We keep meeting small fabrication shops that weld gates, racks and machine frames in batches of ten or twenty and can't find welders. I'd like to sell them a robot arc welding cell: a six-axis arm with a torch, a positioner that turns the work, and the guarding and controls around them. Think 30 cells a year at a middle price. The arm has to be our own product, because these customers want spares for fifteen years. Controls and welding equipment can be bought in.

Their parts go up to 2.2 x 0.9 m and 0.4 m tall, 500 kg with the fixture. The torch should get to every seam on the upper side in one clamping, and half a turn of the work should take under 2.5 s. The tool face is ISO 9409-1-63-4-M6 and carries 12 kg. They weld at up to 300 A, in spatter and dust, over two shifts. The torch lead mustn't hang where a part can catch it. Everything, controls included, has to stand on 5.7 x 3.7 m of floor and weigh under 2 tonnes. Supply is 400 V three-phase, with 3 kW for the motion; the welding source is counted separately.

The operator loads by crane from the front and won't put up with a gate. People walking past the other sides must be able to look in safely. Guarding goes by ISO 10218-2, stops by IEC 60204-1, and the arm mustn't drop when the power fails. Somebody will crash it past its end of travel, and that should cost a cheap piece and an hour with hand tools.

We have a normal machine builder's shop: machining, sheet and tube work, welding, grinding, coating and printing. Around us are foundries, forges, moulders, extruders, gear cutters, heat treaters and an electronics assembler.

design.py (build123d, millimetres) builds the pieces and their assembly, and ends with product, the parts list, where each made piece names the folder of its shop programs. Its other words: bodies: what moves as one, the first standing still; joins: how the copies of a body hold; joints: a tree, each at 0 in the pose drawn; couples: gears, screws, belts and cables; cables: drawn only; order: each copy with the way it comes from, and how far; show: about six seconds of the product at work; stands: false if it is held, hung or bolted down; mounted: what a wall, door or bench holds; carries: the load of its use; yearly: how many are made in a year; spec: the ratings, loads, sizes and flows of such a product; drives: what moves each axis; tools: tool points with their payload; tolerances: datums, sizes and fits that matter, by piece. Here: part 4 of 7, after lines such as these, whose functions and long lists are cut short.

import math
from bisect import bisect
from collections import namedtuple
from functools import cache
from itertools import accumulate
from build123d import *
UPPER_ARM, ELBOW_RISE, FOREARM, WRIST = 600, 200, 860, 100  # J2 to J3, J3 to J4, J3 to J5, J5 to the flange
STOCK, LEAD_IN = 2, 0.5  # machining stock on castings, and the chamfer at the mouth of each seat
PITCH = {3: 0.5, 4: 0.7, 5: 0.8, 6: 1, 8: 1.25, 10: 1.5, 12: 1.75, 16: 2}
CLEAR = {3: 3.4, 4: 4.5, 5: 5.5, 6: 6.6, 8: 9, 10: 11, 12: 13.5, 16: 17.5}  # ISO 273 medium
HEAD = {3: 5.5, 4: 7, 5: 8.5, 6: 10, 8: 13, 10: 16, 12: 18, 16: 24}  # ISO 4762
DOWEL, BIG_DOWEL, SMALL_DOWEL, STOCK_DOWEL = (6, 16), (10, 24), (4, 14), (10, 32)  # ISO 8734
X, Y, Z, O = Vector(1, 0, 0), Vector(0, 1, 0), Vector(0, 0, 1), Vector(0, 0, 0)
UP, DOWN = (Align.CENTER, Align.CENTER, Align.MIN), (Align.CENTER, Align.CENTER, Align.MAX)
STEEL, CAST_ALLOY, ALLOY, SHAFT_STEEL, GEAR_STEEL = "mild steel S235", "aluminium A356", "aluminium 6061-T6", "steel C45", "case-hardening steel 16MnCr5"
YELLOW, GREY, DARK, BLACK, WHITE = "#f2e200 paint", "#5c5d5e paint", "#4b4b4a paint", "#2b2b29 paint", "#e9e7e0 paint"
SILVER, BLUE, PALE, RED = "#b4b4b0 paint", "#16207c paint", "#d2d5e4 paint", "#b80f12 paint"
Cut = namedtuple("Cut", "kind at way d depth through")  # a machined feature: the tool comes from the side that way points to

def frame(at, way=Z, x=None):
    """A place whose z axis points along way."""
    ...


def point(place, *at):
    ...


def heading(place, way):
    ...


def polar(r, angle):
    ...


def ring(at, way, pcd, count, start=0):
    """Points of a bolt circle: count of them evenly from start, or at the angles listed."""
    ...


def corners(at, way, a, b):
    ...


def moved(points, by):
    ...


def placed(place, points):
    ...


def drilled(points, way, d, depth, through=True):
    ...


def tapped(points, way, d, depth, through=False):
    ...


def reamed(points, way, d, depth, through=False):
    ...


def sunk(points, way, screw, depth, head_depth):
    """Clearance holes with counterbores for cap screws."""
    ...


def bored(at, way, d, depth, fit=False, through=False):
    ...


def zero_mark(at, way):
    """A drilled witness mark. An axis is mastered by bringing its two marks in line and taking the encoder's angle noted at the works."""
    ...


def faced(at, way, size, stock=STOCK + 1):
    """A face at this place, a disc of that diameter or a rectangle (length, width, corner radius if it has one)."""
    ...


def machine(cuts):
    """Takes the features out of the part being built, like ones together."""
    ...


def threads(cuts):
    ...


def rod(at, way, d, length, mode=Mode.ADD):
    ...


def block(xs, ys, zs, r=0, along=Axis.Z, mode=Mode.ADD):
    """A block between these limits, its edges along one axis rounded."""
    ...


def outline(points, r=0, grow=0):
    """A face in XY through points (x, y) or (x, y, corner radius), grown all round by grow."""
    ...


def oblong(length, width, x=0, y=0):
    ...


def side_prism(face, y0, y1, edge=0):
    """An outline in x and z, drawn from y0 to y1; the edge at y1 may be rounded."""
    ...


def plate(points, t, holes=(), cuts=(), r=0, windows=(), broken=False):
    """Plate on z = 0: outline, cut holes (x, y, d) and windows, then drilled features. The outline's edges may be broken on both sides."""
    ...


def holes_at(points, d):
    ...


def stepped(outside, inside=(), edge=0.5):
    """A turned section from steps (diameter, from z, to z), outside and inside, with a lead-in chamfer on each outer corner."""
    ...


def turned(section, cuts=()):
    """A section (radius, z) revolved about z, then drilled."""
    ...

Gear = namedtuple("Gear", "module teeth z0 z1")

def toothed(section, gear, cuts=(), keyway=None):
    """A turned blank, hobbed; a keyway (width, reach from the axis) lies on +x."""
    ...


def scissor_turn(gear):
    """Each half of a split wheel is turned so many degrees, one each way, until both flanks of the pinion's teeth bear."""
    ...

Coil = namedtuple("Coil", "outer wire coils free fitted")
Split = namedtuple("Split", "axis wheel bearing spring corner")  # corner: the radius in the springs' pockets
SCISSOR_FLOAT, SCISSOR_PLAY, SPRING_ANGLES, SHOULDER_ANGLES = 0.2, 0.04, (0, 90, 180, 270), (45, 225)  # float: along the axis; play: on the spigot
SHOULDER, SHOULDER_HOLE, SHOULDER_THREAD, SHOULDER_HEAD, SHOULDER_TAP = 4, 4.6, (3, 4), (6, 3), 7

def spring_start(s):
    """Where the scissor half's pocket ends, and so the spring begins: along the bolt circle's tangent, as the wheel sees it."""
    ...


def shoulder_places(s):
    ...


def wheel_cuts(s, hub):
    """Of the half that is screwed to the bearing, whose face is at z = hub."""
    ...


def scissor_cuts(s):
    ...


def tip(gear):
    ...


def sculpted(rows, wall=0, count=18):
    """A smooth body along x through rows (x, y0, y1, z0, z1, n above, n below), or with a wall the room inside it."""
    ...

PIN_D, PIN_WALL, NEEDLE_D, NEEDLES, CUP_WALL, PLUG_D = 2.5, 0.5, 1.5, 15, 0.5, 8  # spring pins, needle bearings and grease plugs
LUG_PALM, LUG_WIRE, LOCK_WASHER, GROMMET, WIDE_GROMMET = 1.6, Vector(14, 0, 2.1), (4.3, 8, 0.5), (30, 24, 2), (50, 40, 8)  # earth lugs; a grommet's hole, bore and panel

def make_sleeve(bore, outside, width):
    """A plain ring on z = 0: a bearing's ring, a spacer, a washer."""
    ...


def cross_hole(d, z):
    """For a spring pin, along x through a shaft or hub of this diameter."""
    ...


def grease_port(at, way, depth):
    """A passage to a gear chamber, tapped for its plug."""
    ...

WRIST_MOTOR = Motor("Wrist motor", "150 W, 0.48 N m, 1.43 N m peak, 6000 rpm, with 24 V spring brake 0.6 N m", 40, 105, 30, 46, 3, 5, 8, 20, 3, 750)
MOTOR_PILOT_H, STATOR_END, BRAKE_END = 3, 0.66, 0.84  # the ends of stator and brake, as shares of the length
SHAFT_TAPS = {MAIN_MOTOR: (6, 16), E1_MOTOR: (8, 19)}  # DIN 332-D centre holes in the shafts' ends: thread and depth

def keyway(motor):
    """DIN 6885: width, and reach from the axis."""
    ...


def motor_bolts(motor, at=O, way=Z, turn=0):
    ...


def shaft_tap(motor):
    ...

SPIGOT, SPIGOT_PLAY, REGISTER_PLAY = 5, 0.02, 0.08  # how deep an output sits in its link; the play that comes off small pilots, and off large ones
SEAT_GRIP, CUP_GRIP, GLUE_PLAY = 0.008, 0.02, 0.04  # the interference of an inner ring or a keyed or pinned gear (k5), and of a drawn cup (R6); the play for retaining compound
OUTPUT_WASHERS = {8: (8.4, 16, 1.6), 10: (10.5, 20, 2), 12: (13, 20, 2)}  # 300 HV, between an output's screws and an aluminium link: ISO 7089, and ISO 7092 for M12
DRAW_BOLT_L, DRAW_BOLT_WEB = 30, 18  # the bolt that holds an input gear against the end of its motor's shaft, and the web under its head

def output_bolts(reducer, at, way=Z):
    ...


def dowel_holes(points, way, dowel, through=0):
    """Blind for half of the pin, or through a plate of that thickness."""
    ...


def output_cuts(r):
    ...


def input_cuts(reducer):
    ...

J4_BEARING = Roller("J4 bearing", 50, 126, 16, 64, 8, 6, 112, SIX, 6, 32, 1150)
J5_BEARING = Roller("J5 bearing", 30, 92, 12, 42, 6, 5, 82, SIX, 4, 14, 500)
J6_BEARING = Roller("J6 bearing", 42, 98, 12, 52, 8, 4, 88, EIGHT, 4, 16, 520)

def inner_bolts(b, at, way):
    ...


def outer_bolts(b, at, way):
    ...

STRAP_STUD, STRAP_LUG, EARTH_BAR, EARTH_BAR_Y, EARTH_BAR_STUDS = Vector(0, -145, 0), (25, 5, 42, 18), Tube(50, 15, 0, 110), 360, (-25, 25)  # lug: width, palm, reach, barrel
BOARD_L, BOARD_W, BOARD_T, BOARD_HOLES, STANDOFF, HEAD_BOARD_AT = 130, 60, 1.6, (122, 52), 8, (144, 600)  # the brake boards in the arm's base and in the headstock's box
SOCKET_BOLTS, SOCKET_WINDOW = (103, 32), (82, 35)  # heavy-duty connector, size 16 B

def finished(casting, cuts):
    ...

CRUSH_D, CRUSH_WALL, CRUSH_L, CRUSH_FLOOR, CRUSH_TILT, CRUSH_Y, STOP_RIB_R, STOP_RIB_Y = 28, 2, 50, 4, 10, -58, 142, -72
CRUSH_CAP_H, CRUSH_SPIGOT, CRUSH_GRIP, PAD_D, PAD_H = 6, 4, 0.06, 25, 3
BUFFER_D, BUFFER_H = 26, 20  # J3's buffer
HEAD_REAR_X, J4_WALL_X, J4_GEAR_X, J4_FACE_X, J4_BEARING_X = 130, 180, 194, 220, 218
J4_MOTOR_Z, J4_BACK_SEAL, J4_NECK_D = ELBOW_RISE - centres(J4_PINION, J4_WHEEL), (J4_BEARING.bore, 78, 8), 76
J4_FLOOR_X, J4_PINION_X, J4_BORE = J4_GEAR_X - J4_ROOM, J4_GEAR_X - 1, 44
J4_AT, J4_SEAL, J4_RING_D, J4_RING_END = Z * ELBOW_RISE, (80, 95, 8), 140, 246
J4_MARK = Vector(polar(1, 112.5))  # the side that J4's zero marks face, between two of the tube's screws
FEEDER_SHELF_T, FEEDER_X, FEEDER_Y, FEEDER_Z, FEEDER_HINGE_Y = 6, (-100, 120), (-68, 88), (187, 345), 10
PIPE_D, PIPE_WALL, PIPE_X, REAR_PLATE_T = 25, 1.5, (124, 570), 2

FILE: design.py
def make_feeder_drive():
    """Geared motor with encoder, drive plate and four rolls"""
    floor = FEEDER_Z[0] + 6
    with BuildPart() as drive:
        block((-70, 90), (16, 26), (floor, 300), 6, Axis.Y)
        block((70, FEEDER_X[1] - 4), (-12, 17), (floor, 218))  # torch socket
        rod((10, 26, 255), Y, 76, 56)
        for x in (-25, 45):
            for z in (222, 256):
                rod((x, 16, z), -Y, 32, 22)
    return drive.part


def make_feeder_window():
    with BuildPart() as window:
        block((-68, 104), (FEEDER_Y[1], FEEDER_Y[1] + 2), (236, 298), 4, Axis.Y)
    return window.part


def make_feeder_hinge():
    with BuildPart() as hinge:
        block((-16, 16), (-14, 14), (0, 4), 4)
        rod((-16, 0, 5), X, 9, 32)
    return hinge.part


def make_feeder_latch():
    return turned(stepped([(26, 0, 5), (14, 5, 12)]))


def make_wire_inlet():
    return turned(stepped([(22, 0, 20), (11, 20, 95)], [(3, 0, 95)]))


# Forearm, from the J4 axis above J3
TUBE_D, TUBE_X, TUBE_BORE, TUBE_PCD, TUBE_SPIGOT, TUBE_SINK = 110, (250, 360), 80, 95, 85, 80
ROOT_X, WRIST_SEAM_X, BAR_Y, BAR_H = J4_BEARING_X + J4_BEARING.width, 745, (-113, -36), 108
FOREARM_ROWS = [(TUBE_X[1] - STOCK, -55, 55, -55, 55, 2, 2), (420, -55, 55, -55, 55, 2, 2), (455, -68, 55, -55, 55, 2.4, 2.4), (520, -112, 54, -55, 55, 3.6, 3.6),
                (600, -113, 52, -55, 55, 4.2, 4.2), (670, -113, 20, -54, 54, 6, 6), (WRIST_SEAM_X + STOCK, BAR_Y[0], -10, -BAR_H / 2, BAR_H / 2, 8, 8)]
FOREARM_WALL, SCOOP, CABLE_BORE = 6, [(695, BAR_Y[1]), (628, -14), (592, 62)], 56
FOREARM_BOSS_AT, FOREARM_BOSS, FOREARM_BOSS_WAY = Vector(455, -46, 35), (26, 14), (Z - Y).normalized()  # on the far top edge
FOREARM_BOSS_CORE = (18, 14)  # the boss is cored from inside to an even wall: across at its foot and under its top
BUSH_X, BUSH_D, BUSH_GRIP, BUSH_BORE = (560, 568), 32, 0.1, PIPE_D + 0.5  # the floor of the cast sleeve round the cable's way out, little thicker than the wall that feeds it, and the pipe's bush in it
SLEEVE_END_X = 670  # where the sleeve has run out into the scoop
PIPE_BUSH_PROFILE = [(BUSH_D / 2, BUSH_X[0] - 5), (20, BUSH_X[0] - 5), (20, BUSH_X[0]), *(((BUSH_D + BUSH_GRIP) / 2, x) for x in (BUSH_X[0], PIPE_X[1] + 8)), (BUSH_D / 2 - 0.5, PIPE_X[1] + 10),
                     (14, PIPE_X[1] + 10), (PIPE_D / 2 - PIPE_WALL, PIPE_X[1] + 5), (PIPE_D / 2 - PIPE_WALL, PIPE_X[1] + 3), (BUSH_BORE / 2, PIPE_X[1] + 3), (BUSH_BORE / 2, BUSH_X[0])]  # a funnel for the pipe, a bell mouth for the cable
J5_MOTOR_Y, J6_MOTOR_Y, WRIST_MOTOR_Z = -81, -84, 20.5  # staggered, so that each pinion clears the other's ring gear
WRIST_SCREWS, WRIST_PINS = [(y, k * 47.5) for y in (-95, -48) for k in (-1, 1)], [Vector(0, y, k * 47.5) for y, k in ((-80, -1), (-63, 1))]
PLUG_HATCH_AT, PLUG_HATCH, PLUG_WINDOW, PLUG_RIM_T = Vector(590, BAR_Y[0] - 1, 0), (140, 80, 2), (108, 56), 9  # over the plugs of the wrist's motors, on the far side
PLUG_HATCH_SCREWS = corners(O, Z, PLUG_HATCH[0] - 16, PLUG_HATCH[1] - 24)
PLUG_HATCH_SEAT = frame(PLUG_HATCH_AT, -Y)
MOTOR_WINDOW_Y, MOTOR_WINDOW_H, FOREARM_END_T = (J6_MOTOR_Y - 21.5, J5_MOTOR_Y + 21.5), 84, 19  # milled, since the wrist's motors pass it closely
J4_SEAL_SLEEVE_PROFILE = stepped([(J4_SEAL[0], ROOT_X + 1, TUBE_X[0])], [(J4_NECK_D, ROOT_X + 1, TUBE_X[0])])  # hard and ground, for the lip to run on
FOREARM_TUBE_JIG_CUTS = zero_mark(J4_MARK * (TUBE_D / 2) + Z * (TUBE_X[0] + 5), J4_MARK)
FOREARM_JIG_CUTS = tapped(placed(PLUG_HATCH_SEAT, PLUG_HATCH_SCREWS), -Y, 4, PLUG_RIM_T + 2, True) + drilled([X * BUSH_X[1]], X, BUSH_D, BUSH_X[1] - BUSH_X[0])
FOREARM_TUBE_PROFILE = stepped([(J4_BEARING.bore - SPIGOT_PLAY, ROOT_X - 4, ROOT_X), (J4_NECK_D - GLUE_PLAY, ROOT_X, TUBE_X[0]), (TUBE_D, *TUBE_X), (TUBE_SPIGOT - SPIGOT_PLAY, TUBE_X[1], TUBE_X[1] + 4)],
                               [(J4_BORE, ROOT_X - 4, TUBE_X[0] + 8), (TUBE_BORE, TUBE_X[0] + 8, TUBE_X[1] + 4)])
FOREARM_TUBE_CUTS = (tapped(inner_bolts(J4_BEARING, Z * ROOT_X, -Z), -Z, J4_BEARING.inner_screw, 15)
                     + [Cut("sink", p, -Z, HEAD[6] + 1, TUBE_SINK, False) for p in ring(Z * TUBE_X[0], -Z, TUBE_PCD, 8)] + drilled(ring(Z * TUBE_X[1], Z, TUBE_PCD, 8), Z, CLEAR[6], TUBE_X[1] - TUBE_X[0] - TUBE_SINK))
FOREARM_CUTS = (faced(X * TUBE_X[1], -X, TUBE_D + 4) + bored(X * TUBE_X[1], -X, TUBE_SPIGOT, SPIGOT, True) + tapped(ring(X * TUBE_X[1], -X, TUBE_PCD, 8), -X, 6, 18)
                + faced((WRIST_SEAM_X, sum(BAR_Y) / 2, 0), X, (BAR_Y[1] - BAR_Y[0] + 4, BAR_H + 4)) + tapped([(WRIST_SEAM_X, y, z) for y, z in WRIST_SCREWS], X, 5, 13)
                + reamed(moved(WRIST_PINS, X * WRIST_SEAM_X), X, SMALL_DOWEL[0], SMALL_DOWEL[1] / 2)
                + [Cut("window", Vector(WRIST_SEAM_X, sum(MOTOR_WINDOW_Y) / 2, 0), X, (MOTOR_WINDOW_Y[1] - MOTOR_WINDOW_Y[0], MOTOR_WINDOW_H, 4), FOREARM_END_T + 3, False)])


def make_forearm_tube():
    return turned(FOREARM_TUBE_PROFILE, FOREARM_TUBE_CUTS + FOREARM_TUBE_JIG_CUTS)


def make_j4_seal_sleeve():
    return turned(J4_SEAL_SLEEVE_PROFILE)


def make_pipe_bush():
    return turned(PIPE_BUSH_PROFILE)


def make_plug_hatch():
    return plate(oblong(*PLUG_HATCH[:2]), PLUG_HATCH[2], holes_at(PLUG_HATCH_SCREWS, 5), r=10)

@cache
def forearm_casting():
    def scoop(grow):
        a, b, c = (Vector(x - grow * dx, y - grow * dy, -70) for (x, y), (dx, dy) in zip(SCOOP, ((0, 1), (0.7, 0.7), (1, 0))))
        rim = Wire([Edge.make_three_point_arc(a, b, c), *Wire.make_polygon([c, (800, c.Y, -70), (800, a.Y, -70), a], close=False).edges()])
        return Solid.extrude(Face(rim), Z * 140)
    with BuildPart() as room:
        add(sculpted(FOREARM_ROWS, FOREARM_WALL, 22))
        block((TUBE_X[1] + 26, WRIST_SEAM_X - FOREARM_END_T), (-130, 70), (-70, 70), mode=Mode.INTERSECT)
        add(scoop(FOREARM_WALL), mode=Mode.SUBTRACT)
        rod(X * BUSH_X[0], X, CABLE_BORE + 2 * FOREARM_WALL, SLEEVE_END_X - BUSH_X[0], Mode.SUBTRACT)
    with BuildPart() as forearm:
        add(sculpted(FOREARM_ROWS, count=22))
        rod(FOREARM_BOSS_AT, FOREARM_BOSS_WAY, *FOREARM_BOSS)
        with Locations(frame(FOREARM_BOSS_AT + FOREARM_BOSS_WAY * (FOREARM_BOSS[1] - FOREARM_WALL), FOREARM_BOSS_WAY)):
            Cone(FOREARM_BOSS_CORE[0] / 2, FOREARM_BOSS_CORE[1] / 2, FOREARM_BOSS[1], align=DOWN, mode=Mode.SUBTRACT)
        add(scoop(0), mode=Mode.SUBTRACT)
        add(room.part, mode=Mode.SUBTRACT)
        add(side_prism(outline(oblong(*PLUG_HATCH[:2], PLUG_HATCH_AT.X), 10), PLUG_HATCH_AT.Y, PLUG_HATCH_AT.Y + PLUG_RIM_T))
        add(side_prism(outline(oblong(*PLUG_WINDOW, PLUG_HATCH_AT.X), 10), PLUG_HATCH_AT.Y - 1, PLUG_HATCH_AT.Y + 14), mode=Mode.SUBTRACT)
        rod(X * (TUBE_X[1] - 3), X, TUBE_BORE, 40, Mode.SUBTRACT)
        rod(X * BUSH_X[1], X, CABLE_BORE, SLEEVE_END_X - BUSH_X[1], Mode.SUBTRACT)  # the torch cable leaves here
        block((WRIST_SEAM_X - FOREARM_END_T - 1, WRIST_SEAM_X + 3), (MOTOR_WINDOW_Y[0] + STOCK, MOTOR_WINDOW_Y[1] - STOCK), (STOCK - MOTOR_WINDOW_H / 2, MOTOR_WINDOW_H / 2 - STOCK), 4, Axis.X, Mode.SUBTRACT)
    return forearm.part


def make_forearm():
    return finished(forearm_casting(), FOREARM_CUTS + FOREARM_JIG_CUTS)


# Wrist housing, from J5
WRIST_BACK, WRIST_FLANGE_T, NOSE_R, HOUSING_Y, GEAR_CAP_Y = WRIST_SEAM_X - FOREARM, 14, 44.5, (-108, -58), -106
J5_BEARING_Y, J5_RING_D, J6_RING_D, RING_GAP, GEAR_ROOM_D, GEAR_CAP_PCD = -68, 70, 56, 6, 72, 81  # gap: from a pinion's axis to its ring gear's pitch plane
J5_BOSS, J5_SEAL = (100, -83), (58, 68, 4)  # the diameter of the boss round the bearing, and the y where it ends; the lip seal in the bearing's face
# Two shims, ground to measure, lie on the J5 bearing's inner ring: the one under the ring gear sets J5's backlash, the one under the wrist body the depth of the bevel pair
J5_SHIM_D, J5_SHIM_BORE, J5_SHIM_T, J5_SHIM_SHEET = 56, J5_BEARING.bore + 0.2, 1, 1.5
J5_RING_Y = J5_BEARING_Y - J5_SHIM_T
J5_RING_T = J5_RING_Y - J5_MOTOR_Y - RING_GAP
# The cross shaft is located by its outer bearing alone, on a DIN 988 shim that is chosen to set J6's hypoid backlash; the inner bearing's outer ring slides, and a wave washer presses on it
CROWN_SHIM, WAVE_WASHER = (16, 22, 0.5), (17.8, 21.6, 0.3, 1.2)
PINION_BEARING, PINION_ROLLER, PINION_BEARING_X, CROSS_BEARING, J6_SHAFT_BEARING = (15, 28, 10), (15, 28, 14), -48, (10, 22, 6), (10, 14, 10)  # 3902, NA4902, 6900, HK1010
MESH_SHIM, CLAMP_SHIM, LOCK_NUT_H = (22, 28, 0.5), (22, 28, 1), 5  # DIN 988, chosen by measure: the first sets a hypoid pinion's depth, the second closes the stack under the pilot
PINION_COLLAR = PINION_BEARING_X - WRIST_BACK  # from the motor's face, like the seats
PINION_SPACER_L = (PINION_COLLAR - MOTOR_PILOT_H - CLAMP_SHIM[2] - PINION_BEARING[2] - PINION_ROLLER[2]) / 2
PINION_SEATS = (PINION_COLLAR - PINION_BEARING[2] - PINION_SPACER_L - PINION_ROLLER[2], PINION_COLLAR - PINION_BEARING[2])  # the front bearing locates each pinion; the rear one's needles let its rings shift
J5_HYPOID_RATIO, J6_HYPOID_RATIO, BEVEL_RATIO = 15, 10, 1.2
WRIST_MOTORS_AT = [Vector(WRIST_BACK, J5_MOTOR_Y, WRIST_MOTOR_Z), Vector(WRIST_BACK, J6_MOTOR_Y, -WRIST_MOTOR_Z)]
WRIST_HOUSING_CUTS = (faced((WRIST_BACK, sum(BAR_Y) / 2, 0), -X, (BAR_Y[1] - BAR_Y[0] + 4, BAR_H + 4))
                      + [c for at in WRIST_MOTORS_AT for c in bored(at, -X, WRIST_MOTOR.pilot, MOTOR_PILOT_H + 1, True) + reamed([at], -X, PINION_BEARING[1], PINION_COLLAR + MESH_SHIM[2])
                         + drilled([at], -X, 20, PINION_COLLAR + 5, False) + drilled([at], -X, 14, -WRIST_BACK - 11, False) + tapped(motor_bolts(WRIST_MOTOR, at, -X), -X, WRIST_MOTOR.screw, 8)]
                      + drilled([(WRIST_BACK, y, z) for y, z in WRIST_SCREWS], -X, CLEAR[5], WRIST_FLANGE_T) + dowel_holes(moved(WRIST_PINS, X * WRIST_BACK), -X, SMALL_DOWEL)
                      + bored(Y * HOUSING_Y[1], Y, J5_BEARING.d, HOUSING_Y[1] - J5_BEARING_Y, True)
                      + tapped(outer_bolts(J5_BEARING, Y * J5_BEARING_Y, Y), Y, J5_BEARING.outer_screw, 10)
                      + faced(Y * GEAR_CAP_Y, -Y, 2 * NOSE_R + 6) + bored(Y * GEAR_CAP_Y, -Y, GEAR_ROOM_D, J5_BEARING_Y - GEAR_CAP_Y, True, True) + tapped(ring(Y * GEAR_CAP_Y, -Y, GEAR_CAP_PCD, 4, 45), -Y, 3, 8))
WRIST_HOUSING_PORTS = [c for way in (Z, -Z) for c in grease_port(Y * -94 + way * NOSE_R, way, NOSE_R - GEAR_ROOM_D / 2 + 1)]
WRIST_HOUSING_JIG_CUTS = WRIST_HOUSING_PORTS + zero_mark((0, HOUSING_Y[1] - 5, -J5_BOSS[0] / 2), -Z)
CAP_FLOOR = CROWN_SHIM[2] - 1  # of the bearing's seat, from the cap's flange
GEAR_CAP_PROFILE = stepped([(GEAR_ROOM_D - REGISTER_PLAY, -7, 0), (2 * NOSE_R - 2, 0, 3)], [(CROSS_BEARING[1], -7, CAP_FLOOR), (CROWN_SHIM[0], CAP_FLOOR, 0.5)])
GEAR_CAP_CUTS = drilled(ring(Z * 3, Z, GEAR_CAP_PCD, 4, 45), Z, CLEAR[3], 3)
J6_SHAFT_Y = -42  # the shaft from the bevel pair to the J6 pinion
COLLAR_Y, GEAR_HUB_D = (J6_MOTOR_Y + 2, J5_MOTOR_Y + RING_GAP), 17
CROWN_Y, CROWN_PIN_Z, BEVEL_PINION_PIN_Z, BEVEL_WHEEL_PIN_Z = J6_MOTOR_Y - RING_GAP - 8, 12, 19, 15.5  # the J6 ring gear's back; the cross pins, in each gear's own z
CROSS_SHAFT_PROFILE = stepped([(CROSS_BEARING[0] + SEAT_GRIP, GEAR_CAP_Y + 1.2, COLLAR_Y[0]), (12.5, *COLLAR_Y), (CROSS_BEARING[0] + SEAT_GRIP, COLLAR_Y[1], J6_SHAFT_Y - 8)], edge=0.3)
CROSS_SHAFT_CUTS = cross_hole(CROSS_BEARING[0] + SEAT_GRIP, CROWN_Y + CROWN_PIN_Z) + cross_hole(CROSS_BEARING[0] + SEAT_GRIP, J6_SHAFT_Y - BEVEL_PINION_PIN_Z)
PINION_SPACER_PROFILE = stepped([(PINION_BEARING[1] - REGISTER_PLAY, 0, PINION_SPACER_L)], [(23, 0, PINION_SPACER_L)], 0.3)
INNER_SPACER_PROFILE = stepped([(19, 0, PINION_SPACER_L)], [(PINION_BEARING[0] + 0.1, 0, PINION_SPACER_L)], 0.3)
J5_PILOT_RING_PROFILE = stepped([(J5_BEARING.bore - SPIGOT_PLAY, 4, J5_BEARING.width + 4)], [(26, 4, J5_BEARING.width + 4)])  # centres the wrist body on the bearing, and so the bevel wheel on its pinion
J5_RING_CUTS = tapped(inner_bolts(J5_BEARING, O, Z), Z, J5_BEARING.inner_screw, J5_RING_T, True)
J5_SHIM_HOLES = holes_at(inner_bolts(J5_BEARING, O, Z), CLEAR[J5_BEARING.inner_screw])


@cache
def wrist_housing_casting():
    front = WRIST_BACK + WRIST_FLANGE_T
    with BuildPart() as housing:
        block((WRIST_BACK - STOCK, front), BAR_Y, (-BAR_H / 2, BAR_H / 2), 9, Axis.X)
        nose = Face(Wire([Edge.make_three_point_arc((0, -NOSE_R), (NOSE_R, 0), (0, NOSE_R)), *Wire.make_polygon([(0, NOSE_R), (front - 12, 41), (front - 12, -41), (0, -NOSE_R)], close=False).edges()]))
        add(side_prism(nose, *HOUSING_Y, 2))
        add(side_prism(Face(Wire.make_circle(J5_BOSS[0] / 2)), J5_BOSS[1], HOUSING_Y[1], 1.5))
        extrude(Plane.XY.offset(-38) * outline([(front - 1, BAR_Y[1]), (front - 1, -60), (front + 18, -60), (front + 3, BAR_Y[1] - 6)]), 76, dir=Z)  # shoulder
        rod(Y * (HOUSING_Y[1] + 1), -Y, J5_BEARING.d - 2 * STOCK, HOUSING_Y[1] + 1 - J5_BEARING_Y - STOCK, Mode.SUBTRACT)
        rod(Y * (HOUSING_Y[0] - 1), Y, GEAR_ROOM_D - 2 * STOCK, 60, Mode.SUBTRACT)
    return housing.part


def make_wrist_housing():
    return finished(wrist_housing_casting(), WRIST_HOUSING_CUTS + WRIST_HOUSING_JIG_CUTS)


def make_gear_cap():
    """Bedded on liquid gasket, which isn't drawn"""
    return turned(GEAR_CAP_PROFILE, GEAR_CAP_CUTS)


def make_cross_shaft():
    return turned(CROSS_SHAFT_PROFILE, CROSS_SHAFT_CUTS)


def make_pinion_spacer():
    return turned(PINION_SPACER_PROFILE)


def make_inner_spacer():
    return turned(INNER_SPACER_PROFILE)


def make_j5_pilot_ring():
    return turned(J5_PILOT_RING_PROFILE)


def make_hypoid_pinion(ring_d):
    """From the motor's face, drawn to its pitch cylinder. It slides on the driving key, so that its own bearings take all the mesh's forces."""
    m, seat, collar = WRIST_MOTOR, PINION_SEATS[0], PINION_COLLAR
    thread, middle = seat - LOCK_NUT_H - 2, -WRIST_BACK - math.sqrt((ring_d / 2 - 4) ** 2 - WRIST_MOTOR_Z ** 2)
    with BuildPart() as pinion:
        add(turned(stepped([(13.5, 5, thread), (PINION_BEARING[0], thread, seat), (PINION_BEARING[0] + SEAT_GRIP, seat, collar), (18, collar, collar + 4), (11, collar + 4, middle - 9), (2 * RING_GAP - 0.1, middle - 9, middle + 6)])))
        rod(Z * 5, Z, m.shaft + SPIGOT_PLAY, m.reach - 4, Mode.SUBTRACT)
        block((0, keyway(m)[1]), (-m.key / 2, m.key / 2), (5, m.reach), mode=Mode.SUBTRACT)
    return pinion.part


def make_pinion_nut():
    with BuildPart() as nut:
        add(turned(stepped([(22, 0, LOCK_NUT_H - 1), (18.5, LOCK_NUT_H - 1, LOCK_NUT_H)], [(PINION_BEARING[0], 0, LOCK_NUT_H)], 0)))
        with PolarLocations(11, 4):
            Box(3, 4, LOCK_NUT_H, align=UP, mode=Mode.SUBTRACT)
    return nut.part


def make_j5_ring_gear():
    floor = CROSS_BEARING[2] + WAVE_WASHER[3] - J5_RING_T
    return turned(stepped([(J5_RING_D, -J5_RING_T, 0), (J5_BEARING.bore - SPIGOT_PLAY, 0, 4)], [(CROSS_BEARING[1], -J5_RING_T, floor), (GEAR_HUB_D + 0.5, floor, 4)]), J5_RING_CUTS)


def make_j5_shim():
    return plate(Face(Wire.make_circle(J5_SHIM_D / 2)), J5_SHIM_T, [(0, 0, J5_SHIM_BORE), *J5_SHIM_HOLES])


def make_j6_ring_gear():
    return turned(stepped([(13, -1, 0), (J6_RING_D, 0, 8), (GEAR_HUB_D, 8, COLLAR_Y[0] - CROWN_Y)], [(CROSS_BEARING[0], -1, COLLAR_Y[0] - CROWN_Y)]), cross_hole(GEAR_HUB_D, CROWN_PIN_Z))


def make_bevel_pinion():
    """From the crossing of the axes."""
    bore, hub = CROSS_BEARING[0] / 2, GEAR_HUB_D / 2
    return turned([(bore, 8), (6.62, 8), (9.95, 12), (9.95, 15), (hub, 15), (hub, 21.8), (bore, 21.8)], cross_hole(GEAR_HUB_D, BEVEL_PINION_PIN_Z))


def make_bevel_wheel():
    bore = BEVEL_BORE / 2
    return turned([(bore, 6.7), (8, 6.7), (11.7, 9.8), (11.7, 10.6), (6, 10.6), (6, THRUST_X), (bore, THRUST_X)], cross_hole(12, BEVEL_WHEEL_PIN_Z))


# Wrist body, from J5 toward the flange
BODY_HUB_D, BODY_Y, BODY_FLOOR_Y, BODY_ROOM_D, BODY_LID_PCD = 72, (J5_BEARING_Y + J5_BEARING.width + J5_SHIM_T, -24), -49, 52, 61
J6_HOUSING_D, J6_HOUSING_X, J6_GEAR_X, J6_BEARING_X, J6_CAP_END, J6_SEAL = 110, (44, 68), 54, 66, 87, (60, 75, 8)
J6_PINION, J6_SCISSOR, J6_WHEEL = Gear(1, 18, J6_GEAR_X - 0.5, J6_GEAR_X + 10.5), Gear(1, 66, SCISSOR_FLOAT, 5), Gear(1, 66, 5, 10)
# J6's last wheel is split; its springs take up the backlash to 5 N m. A pin through both halves holds their teeth in line while they go in, and is drawn out through a port behind them
J6_SPLIT, SETTING_PIN, SETTING_AT = Split("J6", J6_WHEEL, J6_BEARING, Coil(5, 0.9, 3, 8.5, 7), 1.5), 3, polar(28.5, 135)
J6_FLOOR_X, J6_BACK_SEAL, J6_WAY_D, J6_GASKET = 49.5, (40, 47, 4), 43, (J6_BEARING.d + 0.4, J6_HOUSING_D, 1)
BEVEL_BORE, THRUST_X, THRUST_BEARING, THRUST_WASHER, BEVEL_SHIM = 8, 23, (10, 18, 5.5), (10.2, 18, 1), (18.5, 21, 0.2)  # F10-18M takes the bevel wheel's thrust, the washer its small pull
FLOAT_SHIM, END_FLOAT = (10, 16, 0.5), 0.03  # DIN 988, chosen by measure to leave the pinion shaft this end float
CARTRIDGE_D, CARTRIDGE_X = 18.5, (THRUST_X + THRUST_BEARING[2], 51.5)
J6_BEARINGS_X = (CARTRIDGE_X[0] + J6_SHAFT_BEARING[2] / 2, CARTRIDGE_X[1] - J6_SHAFT_BEARING[2] / 2)
HOLLOW, TOOL_PCD, TOOL_PILOT = 36, 63, 80  # ISO 9409-1-63-4-M6
J5_FACE_Y = J5_BEARING_Y + J5_BEARING.width
J6_SHAFT_AT, J6_WHEEL_AT = Vector(J6_BEARING_X, J6_SHAFT_Y, 0), frame(X * J6_GEAR_X, X, -Y)
SETTING_PORT = point(J6_WHEEL_AT, *SETTING_AT, J6_HOUSING_X[0] - J6_GEAR_X)
WRIST_BODY_CUTS = (faced((17, BODY_Y[0], 0), -Y, (112, BODY_HUB_D + 6))  # all of the side that sweeps over the bearing
                   + drilled(inner_bolts(J5_BEARING, Y * BODY_Y[0], -Y), -Y, CLEAR[J5_BEARING.inner_screw], BODY_FLOOR_Y + STOCK - BODY_Y[0])
                   + faced(Y * BODY_Y[1], Y, BODY_HUB_D + 2) + bored(Y * BODY_Y[1], Y, BODY_ROOM_D, BODY_Y[1] - BODY_FLOOR_Y) + bored(Y * BODY_Y[0], -Y, J5_BEARING.bore, BODY_FLOOR_Y - BODY_Y[0], True, True)
                   + tapped(ring(Y * BODY_Y[1], Y, BODY_LID_PCD, 3, 60), Y, 3, 8)
                   + faced(X * J6_HOUSING_X[1], X, J6_HOUSING_D + 4) + bored(X * J6_HOUSING_X[1], X, J6_BEARING.d, J6_HOUSING_X[1] - J6_BEARING_X, True) + bored(X * J6_BEARING_X, X, tip(J6_WHEEL) + 5, J6_BEARING_X - J6_FLOOR_X)
                   + bored(J6_SHAFT_AT + X * (J6_HOUSING_X[1] - J6_BEARING_X), X, tip(J6_PINION) + 1.5, J6_HOUSING_X[1] - J6_FLOOR_X) + bored(X * J6_FLOOR_X, X, J6_BACK_SEAL[1], J6_BACK_SEAL[2], True)
                   + bored(X * (J6_FLOOR_X - J6_BACK_SEAL[2]), X, J6_WAY_D, J6_FLOOR_X - J6_BACK_SEAL[2] - J6_HOUSING_X[0], through=True)
                   + reamed([J6_SHAFT_AT], X, CARTRIDGE_D, J6_BEARING_X - THRUST_X + 0.5)
                   + tapped(outer_bolts(J6_BEARING, X * J6_BEARING_X, X), X, J6_BEARING.outer_screw, 10.5))
WRIST_BODY_PORTS = grease_port((0, -38, BODY_HUB_D / 2), Z, (BODY_HUB_D - BODY_ROOM_D) / 2 + 1) + grease_port((J6_GEAR_X + 4, 0, -J6_HOUSING_D / 2), -Z, 20)  # in at the bevel pair, out at the J6 wheel
WRIST_BODY_JIG_CUTS = WRIST_BODY_PORTS + tapped([SETTING_PORT], -X, 4, J6_FLOOR_X - J6_HOUSING_X[0], True) + zero_mark((0, BODY_Y[0] + 5, -BODY_HUB_D / 2), -Z)
BODY_LID_PROFILE = stepped([(BODY_ROOM_D - 0.2, -2, 0), (BODY_HUB_D - 3, 0, 3)])
BODY_LID_CUTS = drilled(ring(Z * 3, Z, BODY_LID_PCD, 3, 60), Z, CLEAR[3], 3)
J6_JOURNAL_D, J6_STUB_D, J6_COLLAR_X = J6_SHAFT_BEARING[0] - 0.01, BEVEL_BORE - 0.01, CARTRIDGE_X[1] + THRUST_WASHER[2] + FLOAT_SHIM[2] + END_FLOAT
J6_PINION_SHAFT_PROFILE = stepped([(J6_STUB_D, 6.7, THRUST_X), (J6_JOURNAL_D, THRUST_X, J6_COLLAR_X), (15, J6_COLLAR_X, J6_PINION.z0), (tip(J6_PINION), J6_PINION.z0, J6_PINION.z1)], edge=0.3)
J6_PINION_SHAFT_CUTS = cross_hole(J6_STUB_D, BEVEL_WHEEL_PIN_Z)
CUP_SEAT_D, CUP_FLOORS = J6_SHAFT_BEARING[1] - CUP_GRIP, (CARTRIDGE_X[0] + J6_SHAFT_BEARING[2], CARTRIDGE_X[1] - J6_SHAFT_BEARING[2])
NEEDLE_CARTRIDGE_PROFILE = stepped([(CARTRIDGE_D - GLUE_PLAY, CARTRIDGE_X[0], J6_FLOOR_X + BEVEL_SHIM[2]), (BEVEL_SHIM[1], J6_FLOOR_X + BEVEL_SHIM[2], CARTRIDGE_X[1])],
                                   [(CUP_SEAT_D, CARTRIDGE_X[0], CUP_FLOORS[0]), (12, *CUP_FLOORS), (CUP_SEAT_D, CUP_FLOORS[1], CARTRIDGE_X[1])], 0.3)  # the shim under its flange sets the bevel mesh
J6_HUB, J6_TRACK_D, J6_TRACK_END = J6_BEARING_X - J6_GEAR_X, J6_BACK_SEAL[0] - SPIGOT_PLAY, J6_HOUSING_X[0] + 0.5 - J6_GEAR_X
J6_WHEEL_PROFILE = stepped([(J6_TRACK_D, J6_TRACK_END, J6_WHEEL.z0), (tip(J6_WHEEL), J6_WHEEL.z0, J6_WHEEL.z1), (62, J6_WHEEL.z1, J6_HUB), (J6_BEARING.bore - SPIGOT_PLAY, J6_HUB, J6_HUB + 3)], [(HOLLOW, J6_TRACK_END, J6_HUB + 3)], 0.3)
J6_WHEEL_CUTS = wheel_cuts(J6_SPLIT, J6_HUB) + drilled([(*SETTING_AT, J6_WHEEL.z0)], -Z, SETTING_PIN, 4, False)
J6_SCISSOR_WHEEL_PROFILE = stepped([(tip(J6_SCISSOR), J6_SCISSOR.z0, J6_SCISSOR.z1)], [(J6_TRACK_D + SCISSOR_PLAY, J6_SCISSOR.z0, J6_SCISSOR.z1)], 0.3)
J6_SCISSOR_WHEEL_CUTS = scissor_cuts(J6_SPLIT) + drilled([(*SETTING_AT, J6_SCISSOR.z1)], Z, SETTING_PIN, J6_SCISSOR.z1 - J6_SCISSOR.z0)
J6_CAP_L, J6_CAP_FACE = J6_CAP_END - J6_BEARING_X, J6_HOUSING_X[1] - J6_BEARING_X + 0.8 * J6_GASKET[2]  # the cap seats on its bearing and squeezes the gasket by a fifth
J6_CAP_PROFILE = stepped([(J6_HOUSING_D, J6_CAP_FACE, J6_CAP_L)], [(J6_BEARING.d + 0.05, J6_CAP_FACE, J6_BEARING.width), (J6_SEAL[1], J6_BEARING.width, J6_CAP_L)])
J6_CAP_JIG_CUTS = zero_mark((0, J6_HOUSING_D / 2, J6_CAP_L - 5), Y)
J6_CAP_CUTS = sunk(outer_bolts(J6_BEARING, Z * J6_CAP_L, Z), Z, J6_BEARING.outer_screw, J6_CAP_L - J6_BEARING.width, 4.5)
FLANGE_ROOT = J6_BEARING_X + J6_BEARING.width - WRIST  # the tool flange's face is z = 0
TOOL_FLANGE_PROFILE = stepped([(J6_BEARING.bore - SPIGOT_PLAY, FLANGE_ROOT - 3, FLANGE_ROOT), (J6_SEAL[0], FLANGE_ROOT, -12), (TOOL_PILOT - SPIGOT_PLAY, -12, 0)], [(HOLLOW, FLANGE_ROOT - 3, -6), (40, -6, 0)])
TOOL_BOLTS, TOOL_PIN = ring(O, Z, TOOL_PCD, 4, 45), Vector(TOOL_PCD / 2, 0, 0)
TOOL_FLANGE_CUTS = tapped(inner_bolts(J6_BEARING, Z * FLANGE_ROOT, -Z), -Z, J6_BEARING.inner_screw, 12) + tapped(TOOL_BOLTS, Z, 6, 8.5) + reamed([TOOL_PIN], Z, 6, 7) + zero_mark((-TOOL_PILOT / 2, 0, -6), -X)


@cache
def wrist_body_casting():
    x0, x1 = J6_HOUSING_X
    with BuildPart() as body:
        rod(Y * (BODY_Y[0] - STOCK), Y, BODY_HUB_D, BODY_Y[1] - BODY_Y[0] + 2 * STOCK)
        add(side_prism(outline([(5, -33), (x0 + 4, -26), (x0 + 4, 26), (5, 33)]), BODY_Y[0] - STOCK, BODY_Y[1] - 1))
        with BuildPart(mode=Mode.ADD) as housing:
            rod(X * x0, X, J6_HOUSING_D, x1 + STOCK - x0)
            fillet(housing.faces().sort_by(Axis.X)[0].edges(), 6)
        rod((x0 + 2, J6_SHAFT_Y, 0), X, 29, x1 + STOCK - x0 - 2)  # round the pinion
        rod(X * (x0 - 1), X, J6_WAY_D - 2 * STOCK, 40, Mode.SUBTRACT)
        rod(X * (J6_FLOOR_X + STOCK), X, tip(J6_WHEEL) + 5 - 2 * STOCK, 20, Mode.SUBTRACT)
        rod(Y * (BODY_FLOOR_Y + STOCK), Y, BODY_ROOM_D - 2 * STOCK, 30, Mode.SUBTRACT)
        rod(Y * -60, Y, J5_BEARING.bore - 2 * STOCK, 20, Mode.SUBTRACT)
    return body.part


def make_wrist_body():
    return finished(wrist_body_casting(), WRIST_BODY_CUTS + WRIST_BODY_JIG_CUTS)


def make_body_lid():
    """Bedded on liquid gasket, which isn't drawn"""
    return turned(BODY_LID_PROFILE, BODY_LID_CUTS)


def make_j6_pinion_shaft():
    return toothed(J6_PINION_SHAFT_PROFILE, J6_PINION, J6_PINION_SHAFT_CUTS)


def make_needle_cartridge():
    return turned(NEEDLE_CARTRIDGE_PROFILE)


def make_thrust_washer(on_shaft):
    """The shaft's washer is drawn with the balls and their cage"""
    bore, outside, width = THRUST_BEARING
    return make_sleeve(bore, outside - 0.2, width - 1.52) if on_shaft else make_sleeve(bore + 0.2, outside, 1.5)


def make_j6_liner():
    """Keeps the torch cable off the steel."""
    start, seat, end = J6_HOUSING_X[0] - 1, (J6_BEARING_X + 3.3, J6_BEARING_X + J6_BEARING.width - 3.3), WRIST - 8
    return turned(stepped([(HOLLOW - 0.6, start, seat[0]), (J6_BEARING.bore - 1, *seat), (HOLLOW - 0.6, seat[1], end)], [(HOLLOW - 5, start, end)], 0.8))


def make_j6_scissor_wheel():
    return toothed(J6_SCISSOR_WHEEL_PROFILE, J6_SCISSOR, J6_SCISSOR_WHEEL_CUTS)


def make_j6_wheel():
    return toothed(J6_WHEEL_PROFILE, J6_WHEEL, J6_WHEEL_CUTS)


def make_j6_cap():
    return turned(J6_CAP_PROFILE, J6_CAP_CUTS + J6_CAP_JIG_CUTS)


def make_tool_flange():
    return turned(TOOL_FLANGE_PROFILE, TOOL_FLANGE_CUTS)


# The torch, from the flange; its neck bends toward +x
MOUNT_L, MOUNT_STEP, NECK_D, NECK_STRAIGHT, NECK_R, NECK_BEND, NECK_END, NOZZLE_L, STICK_OUT = 168, 86, 21, 95, 90, 22, 8, 70, 12
NECK_TIP = Pos(NECK_R, 0, MOUNT_L + NECK_STRAIGHT) * Rot(0, NECK_BEND, 0) * Pos(-NECK_R, 0, NECK_END)


def make_torch_mount():
    with BuildPart() as mount:
        add(turned(stepped([(86, 0, 62), (80, 62, 68), (84, 68, MOUNT_STEP), (51, MOUNT_STEP, 134), (44, 134, MOUNT_L)], [(HOLLOW, 0, 40), (NECK_D, 40, MOUNT_L)], 2)))
        machine(sunk(moved(TOOL_BOLTS, Z * MOUNT_STEP), Z, 6, MOUNT_STEP, MOUNT_STEP - 13))
        rod(TOOL_PIN, -Z, 6, 6)
    return mount.part


def make_torch_neck():
    top = MOUNT_L + NECK_STRAIGHT
    with BuildPart() as neck:
        rod(Z * 40, Z, NECK_D, top - 40)
        revolve(Face(Wire.make_circle(NECK_D / 2, Plane.XY.offset(top))), Axis((NECK_R, 0, top), Y), NECK_BEND)
        with Locations(NECK_TIP * Pos(0, 0, -NECK_END)):
            Cylinder(NECK_D / 2, NECK_END + 20, align=UP)
    return neck.part


def make_gas_nozzle():
    return turned([(NECK_D / 2, 0), (13, 0), (13, NOZZLE_L - 22), (10, NOZZLE_L), (8, NOZZLE_L), (NECK_D / 2, NOZZLE_L - 24)])


def make_contact_tip():
    return turned(stepped([(13, 20, 40), (8, 40, NOZZLE_L - 1), (1.2, NOZZLE_L - 1, NOZZLE_L + STICK_OUT)], edge=0))


# ---------------------------------------------------------------- what each piece is, where its copies stand, and how they go together
PIECES, PLACES, WHERE, BODIES, JOINS, ORDER, ANCHORED = {}, {}, {}, {"cell": []}, [], [], []


def made(material, finish, *names):
    for name in names:
        folder = name.lower().replace(" ", "_")
        PIECES[name] = {"folder": folder, "material": material, "finish": finish}
        if planned := threads([c for part in ("_CUTS", "_JIG_CUTS") for c in globals().get(folder.upper() + part, ())]):
            PIECES[name]["threads"] = planned


def bought(name, what, material, finish, grams, cuts=(), stud=None):
    PIECES[name] = {"bought": what, "material": material, "finish": finish, "grams": round(grams, 0 if grams > 5 else 2)}
    if listed := threads(cuts) + ([{"male": True, "d": stud[0], "pitch": PITCH[stud[0]], "from": [0, 0, -stud[1]], "to": [0, 0, 0]}] if stud else []):
        PIECES[name]["threads"] = listed


def place(name, body, *places):
    """Stands copies of a piece on a body, and gives their names."""
    copies = [f"{name}-{len(PLACES.setdefault(name, [])) + k + 1}" for k in range(len(places))]
    PLACES[name] += places
    WHERE.update(zip(copies, places))
    BODIES.setdefault(body, []).extend(copies)
    return copies


def screws(d, length, body, on, points, way, head="Cap"):
    lock = "" if head == "Button" else " with thread lock"  # medium strength, on all but the covers' button screws
    name, standard = f"{head} screw{lock} M{d}x{length}", {"Cap": "ISO4762", "Button": "ISO7380", "Flat": "ISO10642", "Set": "ISO4026"}[head]
    PIECES[name] = {"bought": f"{standard} M{d}x{length}", "finish": "zinc steel" if head == "Button" else "blackened steel"}
    return place(name, body, *[on * frame(p, way) for p in points])


def nuts(d, body, on, points, way):
    PIECES[f"Nut M{d}"] = {"bought": f"ISO4032 M{d}", "finish": "zinc steel"}  # fitted with thread lock
    return place(f"Nut M{d}", body, *[on * frame(p, way) for p in points])


def join(kind, these, those):
    JOINS.extend([a, b, kind] for a in these for b in those)


def put(copies, way=None, travel=60):
    return [{"put": list(copies), **({"from": [round(v, 5) for v in way], "travel": travel} if way else {})}]


def drive(copies, travel=0):
    """Steps that turn screws in along their own axes."""
    ways = {}
    for copy in copies:
        ways.setdefault(tuple(round(v, 5) for v in heading(WHERE[copy], Z)), []).append(copy)
    return [step for way, some in ways.items() for step in put(some, way, travel or int(some[0].split("x")[-1].split("-")[0]) + 1)]


def aside(name, steps, way, travel):
    return [{"group": name, "steps": steps}] + put(["@" + name], way, travel)


def servo(motor, body, rotor_body, at, spin=0):
    """Stator, rotor, brake and encoder of one motor."""
    what, copies = f"AC servomotor {motor.side} mm flange, {motor.rating} and absolute encoder", []
    for part, share, finish in (("stator", 0.55, "black paint"), ("rotor", 0.25, "steel"), ("brake", 0.15, "dark grey paint"), ("encoder", 0.05, "#c0281e plastic")):
        bought(f"{motor.name} {part}", what, "steel", finish, share * motor.grams, shaft_tap(motor) if part == "rotor" else ())
        copies += place(f"{motor.name} {part}", *((rotor_body, at * Rot(0, 0, spin)) if part == "rotor" else (body, at)))
    return copies


def draw_bolt(motor, body, at):
    """Holds the input gear on the shaft of the motor at this place; it goes in through the bore of the reducer's output while the brake holds the shaft."""
    return drive(screws(SHAFT_TAPS[motor][0], DRAW_BOLT_L, body, at, [Z * (motor.reach + DRAW_BOLT_WEB)], Z), 80)


def keyed_pinion(name, hub, body, at):
    """Slides the pinion on and tightens its set screw."""
    screw = screws(hub.screw, (hub.d - hub.shaft) // 2, body, at, [(0, hub.d / 2, -hub.length / 2)], Y, "Set")
    return put(place(name, body, at), heading(at, Z), 45) + drive(screw)


def reducer(r, bodies, at, output_at):
    """Case, output and input of one reducer, on these three bodies."""
    what = f"cycloidal reducer{', hollow' if r.bore else ''}, {r.ratio} to 1, {r.torque} N m, {r.d} mm, with angular contact main bearings and oil seal"
    for part, share, finish, cuts in (("case", 0.46, "blackened steel", ()), ("output", 0.42 if r.bore else 0.51, "steel", output_cuts(r)), ("input", 0.12 if r.bore else 0.03, "steel", input_cuts(r) if r.bore else ())):
        bought(f"{r.name} {part}", what, "steel", finish, share * r.grams, cuts)
    return [place(f"{r.name} {part}", body, where)[0] for part, body, where in zip(("case", "output", "input"), bodies, (at, output_at, at))]


def output_screws(r, length, body, on, seat):
    """Screws an aluminium link to a reducer's output; each head bears on a hardened washer."""
    d, points = r.out_screw, output_bolts(r, seat)
    washers = place(f"Hardened washer M{d}", body, *[on * Pos(p) for p in points])
    return put(washers, heading(on, Z), 10) + drive(screws(d, length, body, on, moved(points, Z * OUTPUT_WASHERS[d][2]), Z))


def bearing(name, what, grams, outer_body, inner_body, at):
    """Outer and inner ring."""
    for part, share in (("outer ring", 0.6), ("inner ring", 0.4)):
        bought(f"{name} {part}", what, "bearing steel", "ground steel", max(share * grams, 1))
    return place(f"{name} outer ring", outer_body, at) + place(f"{name} inner ring", inner_body, at)


def roller(b, outer_body, inner_body, at):
    return bearing(b.name, f"crossed roller bearing {b.bore} x {b.d} x {b.width}, bolt holes in both rings, {b.kn} kN", b.grams, outer_body, inner_body, at)


def ball(number, size, outer_body, inner_body, at, kind="ball bearing"):
    return bearing(f"Bearing {number}", "{} {}, {} x {} x {}".format(kind, number, *size), size[1] * size[2] / 13, outer_body, inner_body, at)


def gearhead(g, bodies, at, spin=0):
    """Case, output and input of one gearhead, on these three bodies."""
    what = f"precision planetary gearbox {g.motor.side} mm, {g.ratio} to 1, {g.torque}, backlash {g.arcmin} arcmin"
    for part, share in (("case", 0.73), ("output", 0.21), ("input", 0.06)):
        bought(f"{g.name} {part}", what, "steel", "steel", share * g.grams)
    return [place(f"{g.name} {part}", body, where)[0] for part, body, where in zip(("case", "output", "input"), bodies, (at, at * Rot(0, 0, spin), at))]

def split_wheel(s, body, at):
    """The wheel with its springs and its scissor half, each half turned to its own flank of the pinion."""
    on, back, (d, long), length = at * Rot(0, 0, scissor_turn(s.wheel)), heading(at, -Z), SHOULDER_THREAD, s.wheel.z0
    wheel, half = place(f"{s.axis} wheel", body, on), place(f"{s.axis} scissor wheel", body, at * Rot(0, 0, -scissor_turn(s.wheel)))
    springs = place(f"{s.axis} scissor spring", body, *[on * Rot(0, 0, a) * frame((s.bearing.inner_pcd / 2, spring_start(s), s.wheel.z0), Y) for a in SPRING_ANGLES])
    name = f"Shoulder screw {SHOULDER}x{length}"
    bought(name, f"precision shoulder screw {SHOULDER} x {length}, thread M{d} x {long}, hardened steel, with thread lock", "hardened steel", "blackened steel", 0.8 + length / 10, stud=SHOULDER_THREAD)
    keepers = place(name, body, *[on * frame(p, -Z) for p in shoulder_places(s)])
    return put(wheel) + put(springs, back, 10) + put(half, back, 30) + put(keepers, back, 30)


def dowels(dowel, body, on, points, way, seat, centre=None, through=0):
    """Pins m6 in holes H7, set in their seat with retaining compound; the piece that they locate slips over them, or they go in through a flange that is so thick.
    A pin that only clocks the piece about a centre (its register, or the first pin) is a diamond pin."""
    pins = []
    for p in points:
        radial = p - centre if centre is not None and p != centre else None
        name, what = ("Dowel pin {}x{}", "hardened dowel pin {} m6 x {}, steel, ISO 8734") if radial is None else ("Diamond pin {}x{}", "relieved locating pin {} m6 / f7 x {}, hardened steel")
        bought(name.format(*dowel), what.format(*dowel), "hardened steel", "ground steel", dowel[0] ** 2 * dowel[1] / (162 if radial is None else 190))
        pins += place(name.format(*dowel), body, on * frame(p, way, radial) * Pos(0, 0, -dowel[1] / 2))
    join("glue", pins, seat)
    return put(pins, heading(on, way), dowel[1] + through + 1)


def shim(name, size, body, at):
    bought(name, "shim ring {} x {} x {}, steel".format(*size), "steel", "bright steel", (size[1] ** 2 - size[0] ** 2) * size[2] / 162)
    return place(name, body, at)


def stop_buffer(body, at):
    return put(place("Buffer core", body, at) + place("Stop buffer", body, at), heading(at, Z), 40) + drive(screws(12, 40, body, at, [Z * BUFFER_H], Z))


def crush_tube(at):
    """The tube is screwed to its seat through its floor; then its cap is pressed in."""
    tube = place("Crush tube", "turret", at * frame(O, -Z))
    cap, pad = place("Crush cap", "turret", at * Pos(0, 0, CRUSH_L)), place("Stop pad", "turret", at * Pos(0, 0, CRUSH_L + CRUSH_CAP_H))
    join("press", cap, tube)
    join("glue", pad, cap)
    way = heading(at, Z)
    return put(tube, way, 10) + drive(screws(8, 20, "turret", at, [Z * CRUSH_FLOOR], Z), CRUSH_L + 20) + put(cap, way, 10) + put(pad, way, 10)


def strap_lug(at):
    return put(place("Strap lug", "frame", at), heading(at, Z), 20) + drive(screws(8, 16, "frame", at, [Z * STRAP_LUG[1]], Z))


def cross_pin(length, body, on, z, *through):
    name = f"Spring pin {PIN_D}x{length}"
    bought(name, f"slotted spring pin ISO 8752 {PIN_D} x {length}, heavy duty, 4.38 kN", "spring steel", "oiled spring steel", 0.023 * length)
    pin = place(name, body, on * frame((length / 2, 0, z), X))
    join("press", pin, through)  # it springs open in its hole
    return put(pin, heading(on, -X), length + 2)


def end_cap(name, size, body, at, seat):
    bought(name, "rubber-covered end cap {} x {}, nbr".format(*size), "rubber", "black rubber", size[0] / 2)
    cap = place(name, body, at)
    join("press", cap, seat)
    return put(cap, heading(at, Z), 40)


def grommet(name, size, body, at, panel):
    bought(name, "rubber grommet for a {0} mm hole, {0} x {1}, {2} mm panel".format(*size), "rubber", "black rubber", size[0] * size[2] / 15)
    PIECES[name]["flexible"] = True
    ring = place(name, body, at)
    join("snap", ring, panel)
    return put(ring, heading(at, Z), size[2] + 4)


def grease_plugs(body, on, cuts):
    """Closes these grease ports; the plugs go in with thread sealant."""
    PIECES["Grease plug"] = {"bought": f"ISO4026 M{PLUG_D}x{PLUG_D}", "finish": "blackened steel"}
    return drive(place("Grease plug", body, *[on * frame(c.at, c.way) for c in cuts if (c.kind, c.d) == ("tap", PLUG_D)]), PLUG_D + 1)


def earth_stud(at):
    """The protective earth has a screw of its own, on a spot that is masked from the paint."""
    bought("Earth lug", "bare ring terminal 2.5 mm2, M4", "copper, tinned", "tin", 1)
    bought("Lock washer", "toothed lock washer DIN6798 A 4.3", "spring steel", "zinc steel", 0.14)
    lug, washer = place("Earth lug", "cell", at), place("Lock washer", "cell", at * Pos(0, 0, LUG_PALM))
    return put(lug, heading(at, Z), 10) + put(washer, heading(at, Z), 10) + drive(screws(4, 8, "cell", at, [Z * (LUG_PALM + LOCK_WASHER[2])], Z))


def lip_seal(name, size, body, at, seat):
    bought(name, "rotary shaft seal {} x {} x {}, type A, nbr".format(*size), "rubber", "black rubber", (size[1] ** 2 - size[0] ** 2) * size[2] / 1000)
    seal = place(name, body, at)
    join("press", seal, seat)
    return seal


def brake_board(on):
    """The board on its spacers, which stand on z = 0 of this place."""
    holes = corners(O, Z, *BOARD_HOLES)
    return (put(place("Board spacer", "cell", *[on * Pos(p) for p in holes]), heading(on, Z), 12) + put(place("Brake board", "cell", on * Pos(0, 0, STANDOFF)), heading(on, Z), 20)
            + drive(screws(3, 14, "cell", on, moved(holes, Z * (STANDOFF + BOARD_T)), Z)))


def connector(on):
    socket, hood = place("Connector socket", "cell", on), place("Connector hood", "cell", on)
    return put(socket + hood, heading(on, Z), 30) + drive(screws(4, 10, "cell", on, corners(Z * 4, Z, *SOCKET_BOLTS), Z))


WORLD = Location()
made(STEEL, GREY, "Fence post", "Curtain post", "Post foot", "Post gusset", "Panel stile", "Panel rail", "Panel mid rail", "Panel sheet", "Kick plate", "Upright strip", "Level strip", "Pedestal foot", "Pedestal column", "Pedestal gusset", "Pedestal top")
made(STEEL, BLACK, "Upright bead", "Level bead", "Drop bracket", "Bracket shelf", "Frame rail", "Frame end", "Frame nut bar", "Frame crossbar", "Spindle end plate")
made(STEEL, SILVER, "Bed deck", "Bed beam", "Bed end", "Bed rib", "Bed tab")
made(STEEL, WHITE, "Tail foot", "Tail front", "Tail back", "Tail side", "Tail top", "Tail hatch", "Head foot", "Head front", "Head side", "Head top", "Head back", "Lid ledge", "Head lid", "Case shelf")
made("steel DC01", WHITE, "Louvre cover")
made(STEEL, BLUE, "Cleaner foot", "Cleaner post", "Cleaner floor", "Cleaner side", "Cleaner back sheet", "Cleaner front sheet", "Deck pad")
made(STEEL, SILVER, "Cleaner tray", "Tray end")
made(STEEL, "steel", "Earth bar")
made(STEEL, PALE, "Button foot", "Button post", "Button box tray", "Box ledge", "Button box lid")
made(STEEL, "#929695 paint", "Table leg", "Platform leg", "Table cross rail", "Table side rail", "Platform rail", "Table top", "Table shelf", "Platform top")
made(STEEL, DARK, "Connector plate", "Motor hatch", "Battery lid", "Stop finger", "Elbow rear plate", "Torch pipe", "Feeder shelf")
made(STEEL, YELLOW, "Elbow slot lid", "Plug hatch")
bought("Tinted pane", "welding screen ISO 25980, rigid tinted polycarbonate 914 x 719 x 4, cut and drilled", "PC", "#77787a clear", 3150)
made(SHAFT_STEEL, "zinc steel", "Bearing housing")
made(SHAFT_STEEL, "blackened steel", "Drive housing", "Faceplate", "Tail spindle", "Tool flange", "J1 sleeve", "J3 sleeve", "Cross shaft", "Pinion spacer", "Inner spacer", "J5 pilot ring", "Needle cartridge", "Striker", "Crush cap")
made(GEAR_STEEL, "steel", "J1 pinion", "J1 wheel", "J3 pinion", "J3 wheel", "J4 pinion", "J4 wheel", "J4 scissor wheel", "J4 seal sleeve", "J6 pinion shaft", "J6 wheel", "J6 scissor wheel")
made("cast iron", DARK, "Base")
made(CAST_ALLOY, YELLOW, "Turret", "Turret cover", "Upper arm", "Elbow", "Forearm")
made(CAST_ALLOY, GREY, "Wrist housing", "Wrist body")
made(ALLOY, YELLOW, "Forearm tube")
made("aluminium 6063-T6", "aluminium", "Crush tube")
made("acetal (POM)", "black plastic", "Pipe bush")
made("spring steel", "oiled spring steel", "J4 scissor spring", "J6 scissor spring")
made(SHAFT_STEEL, "ground steel", "J5 shim")
made(ALLOY, GREY, "Shoulder cap", "Elbow cap", "J4 ring", "Gear cap", "Body lid", "J6 cap")
made("PA12", YELLOW, "J3 motor cover")
made("PA12", GREY, "Elbow side cover")
made("PA12", "white plastic", "J4 liner", "J6 liner")
made("FR4", "green", "Brake board")
bought("Post cap", "ribbed tube end plug 40 x 40 x 5", "HDPE", "#5c5d5e plastic", 8)
bought("Curtain bar", "safety light curtain type 4, 30 mm, 24 V, 1740 long", "aluminium", "#e5484a paint", 2200)
bought("Curtain window", PIECES["Curtain bar"]["bought"], "acrylic", "#a01010 plastic", 90)
bought("Lifting eye", "eye bolt DIN580 M16, 700 kg, steel C15E, zinc-plated", "forged steel C15E", "zinc steel", 273, stud=(16, 27))
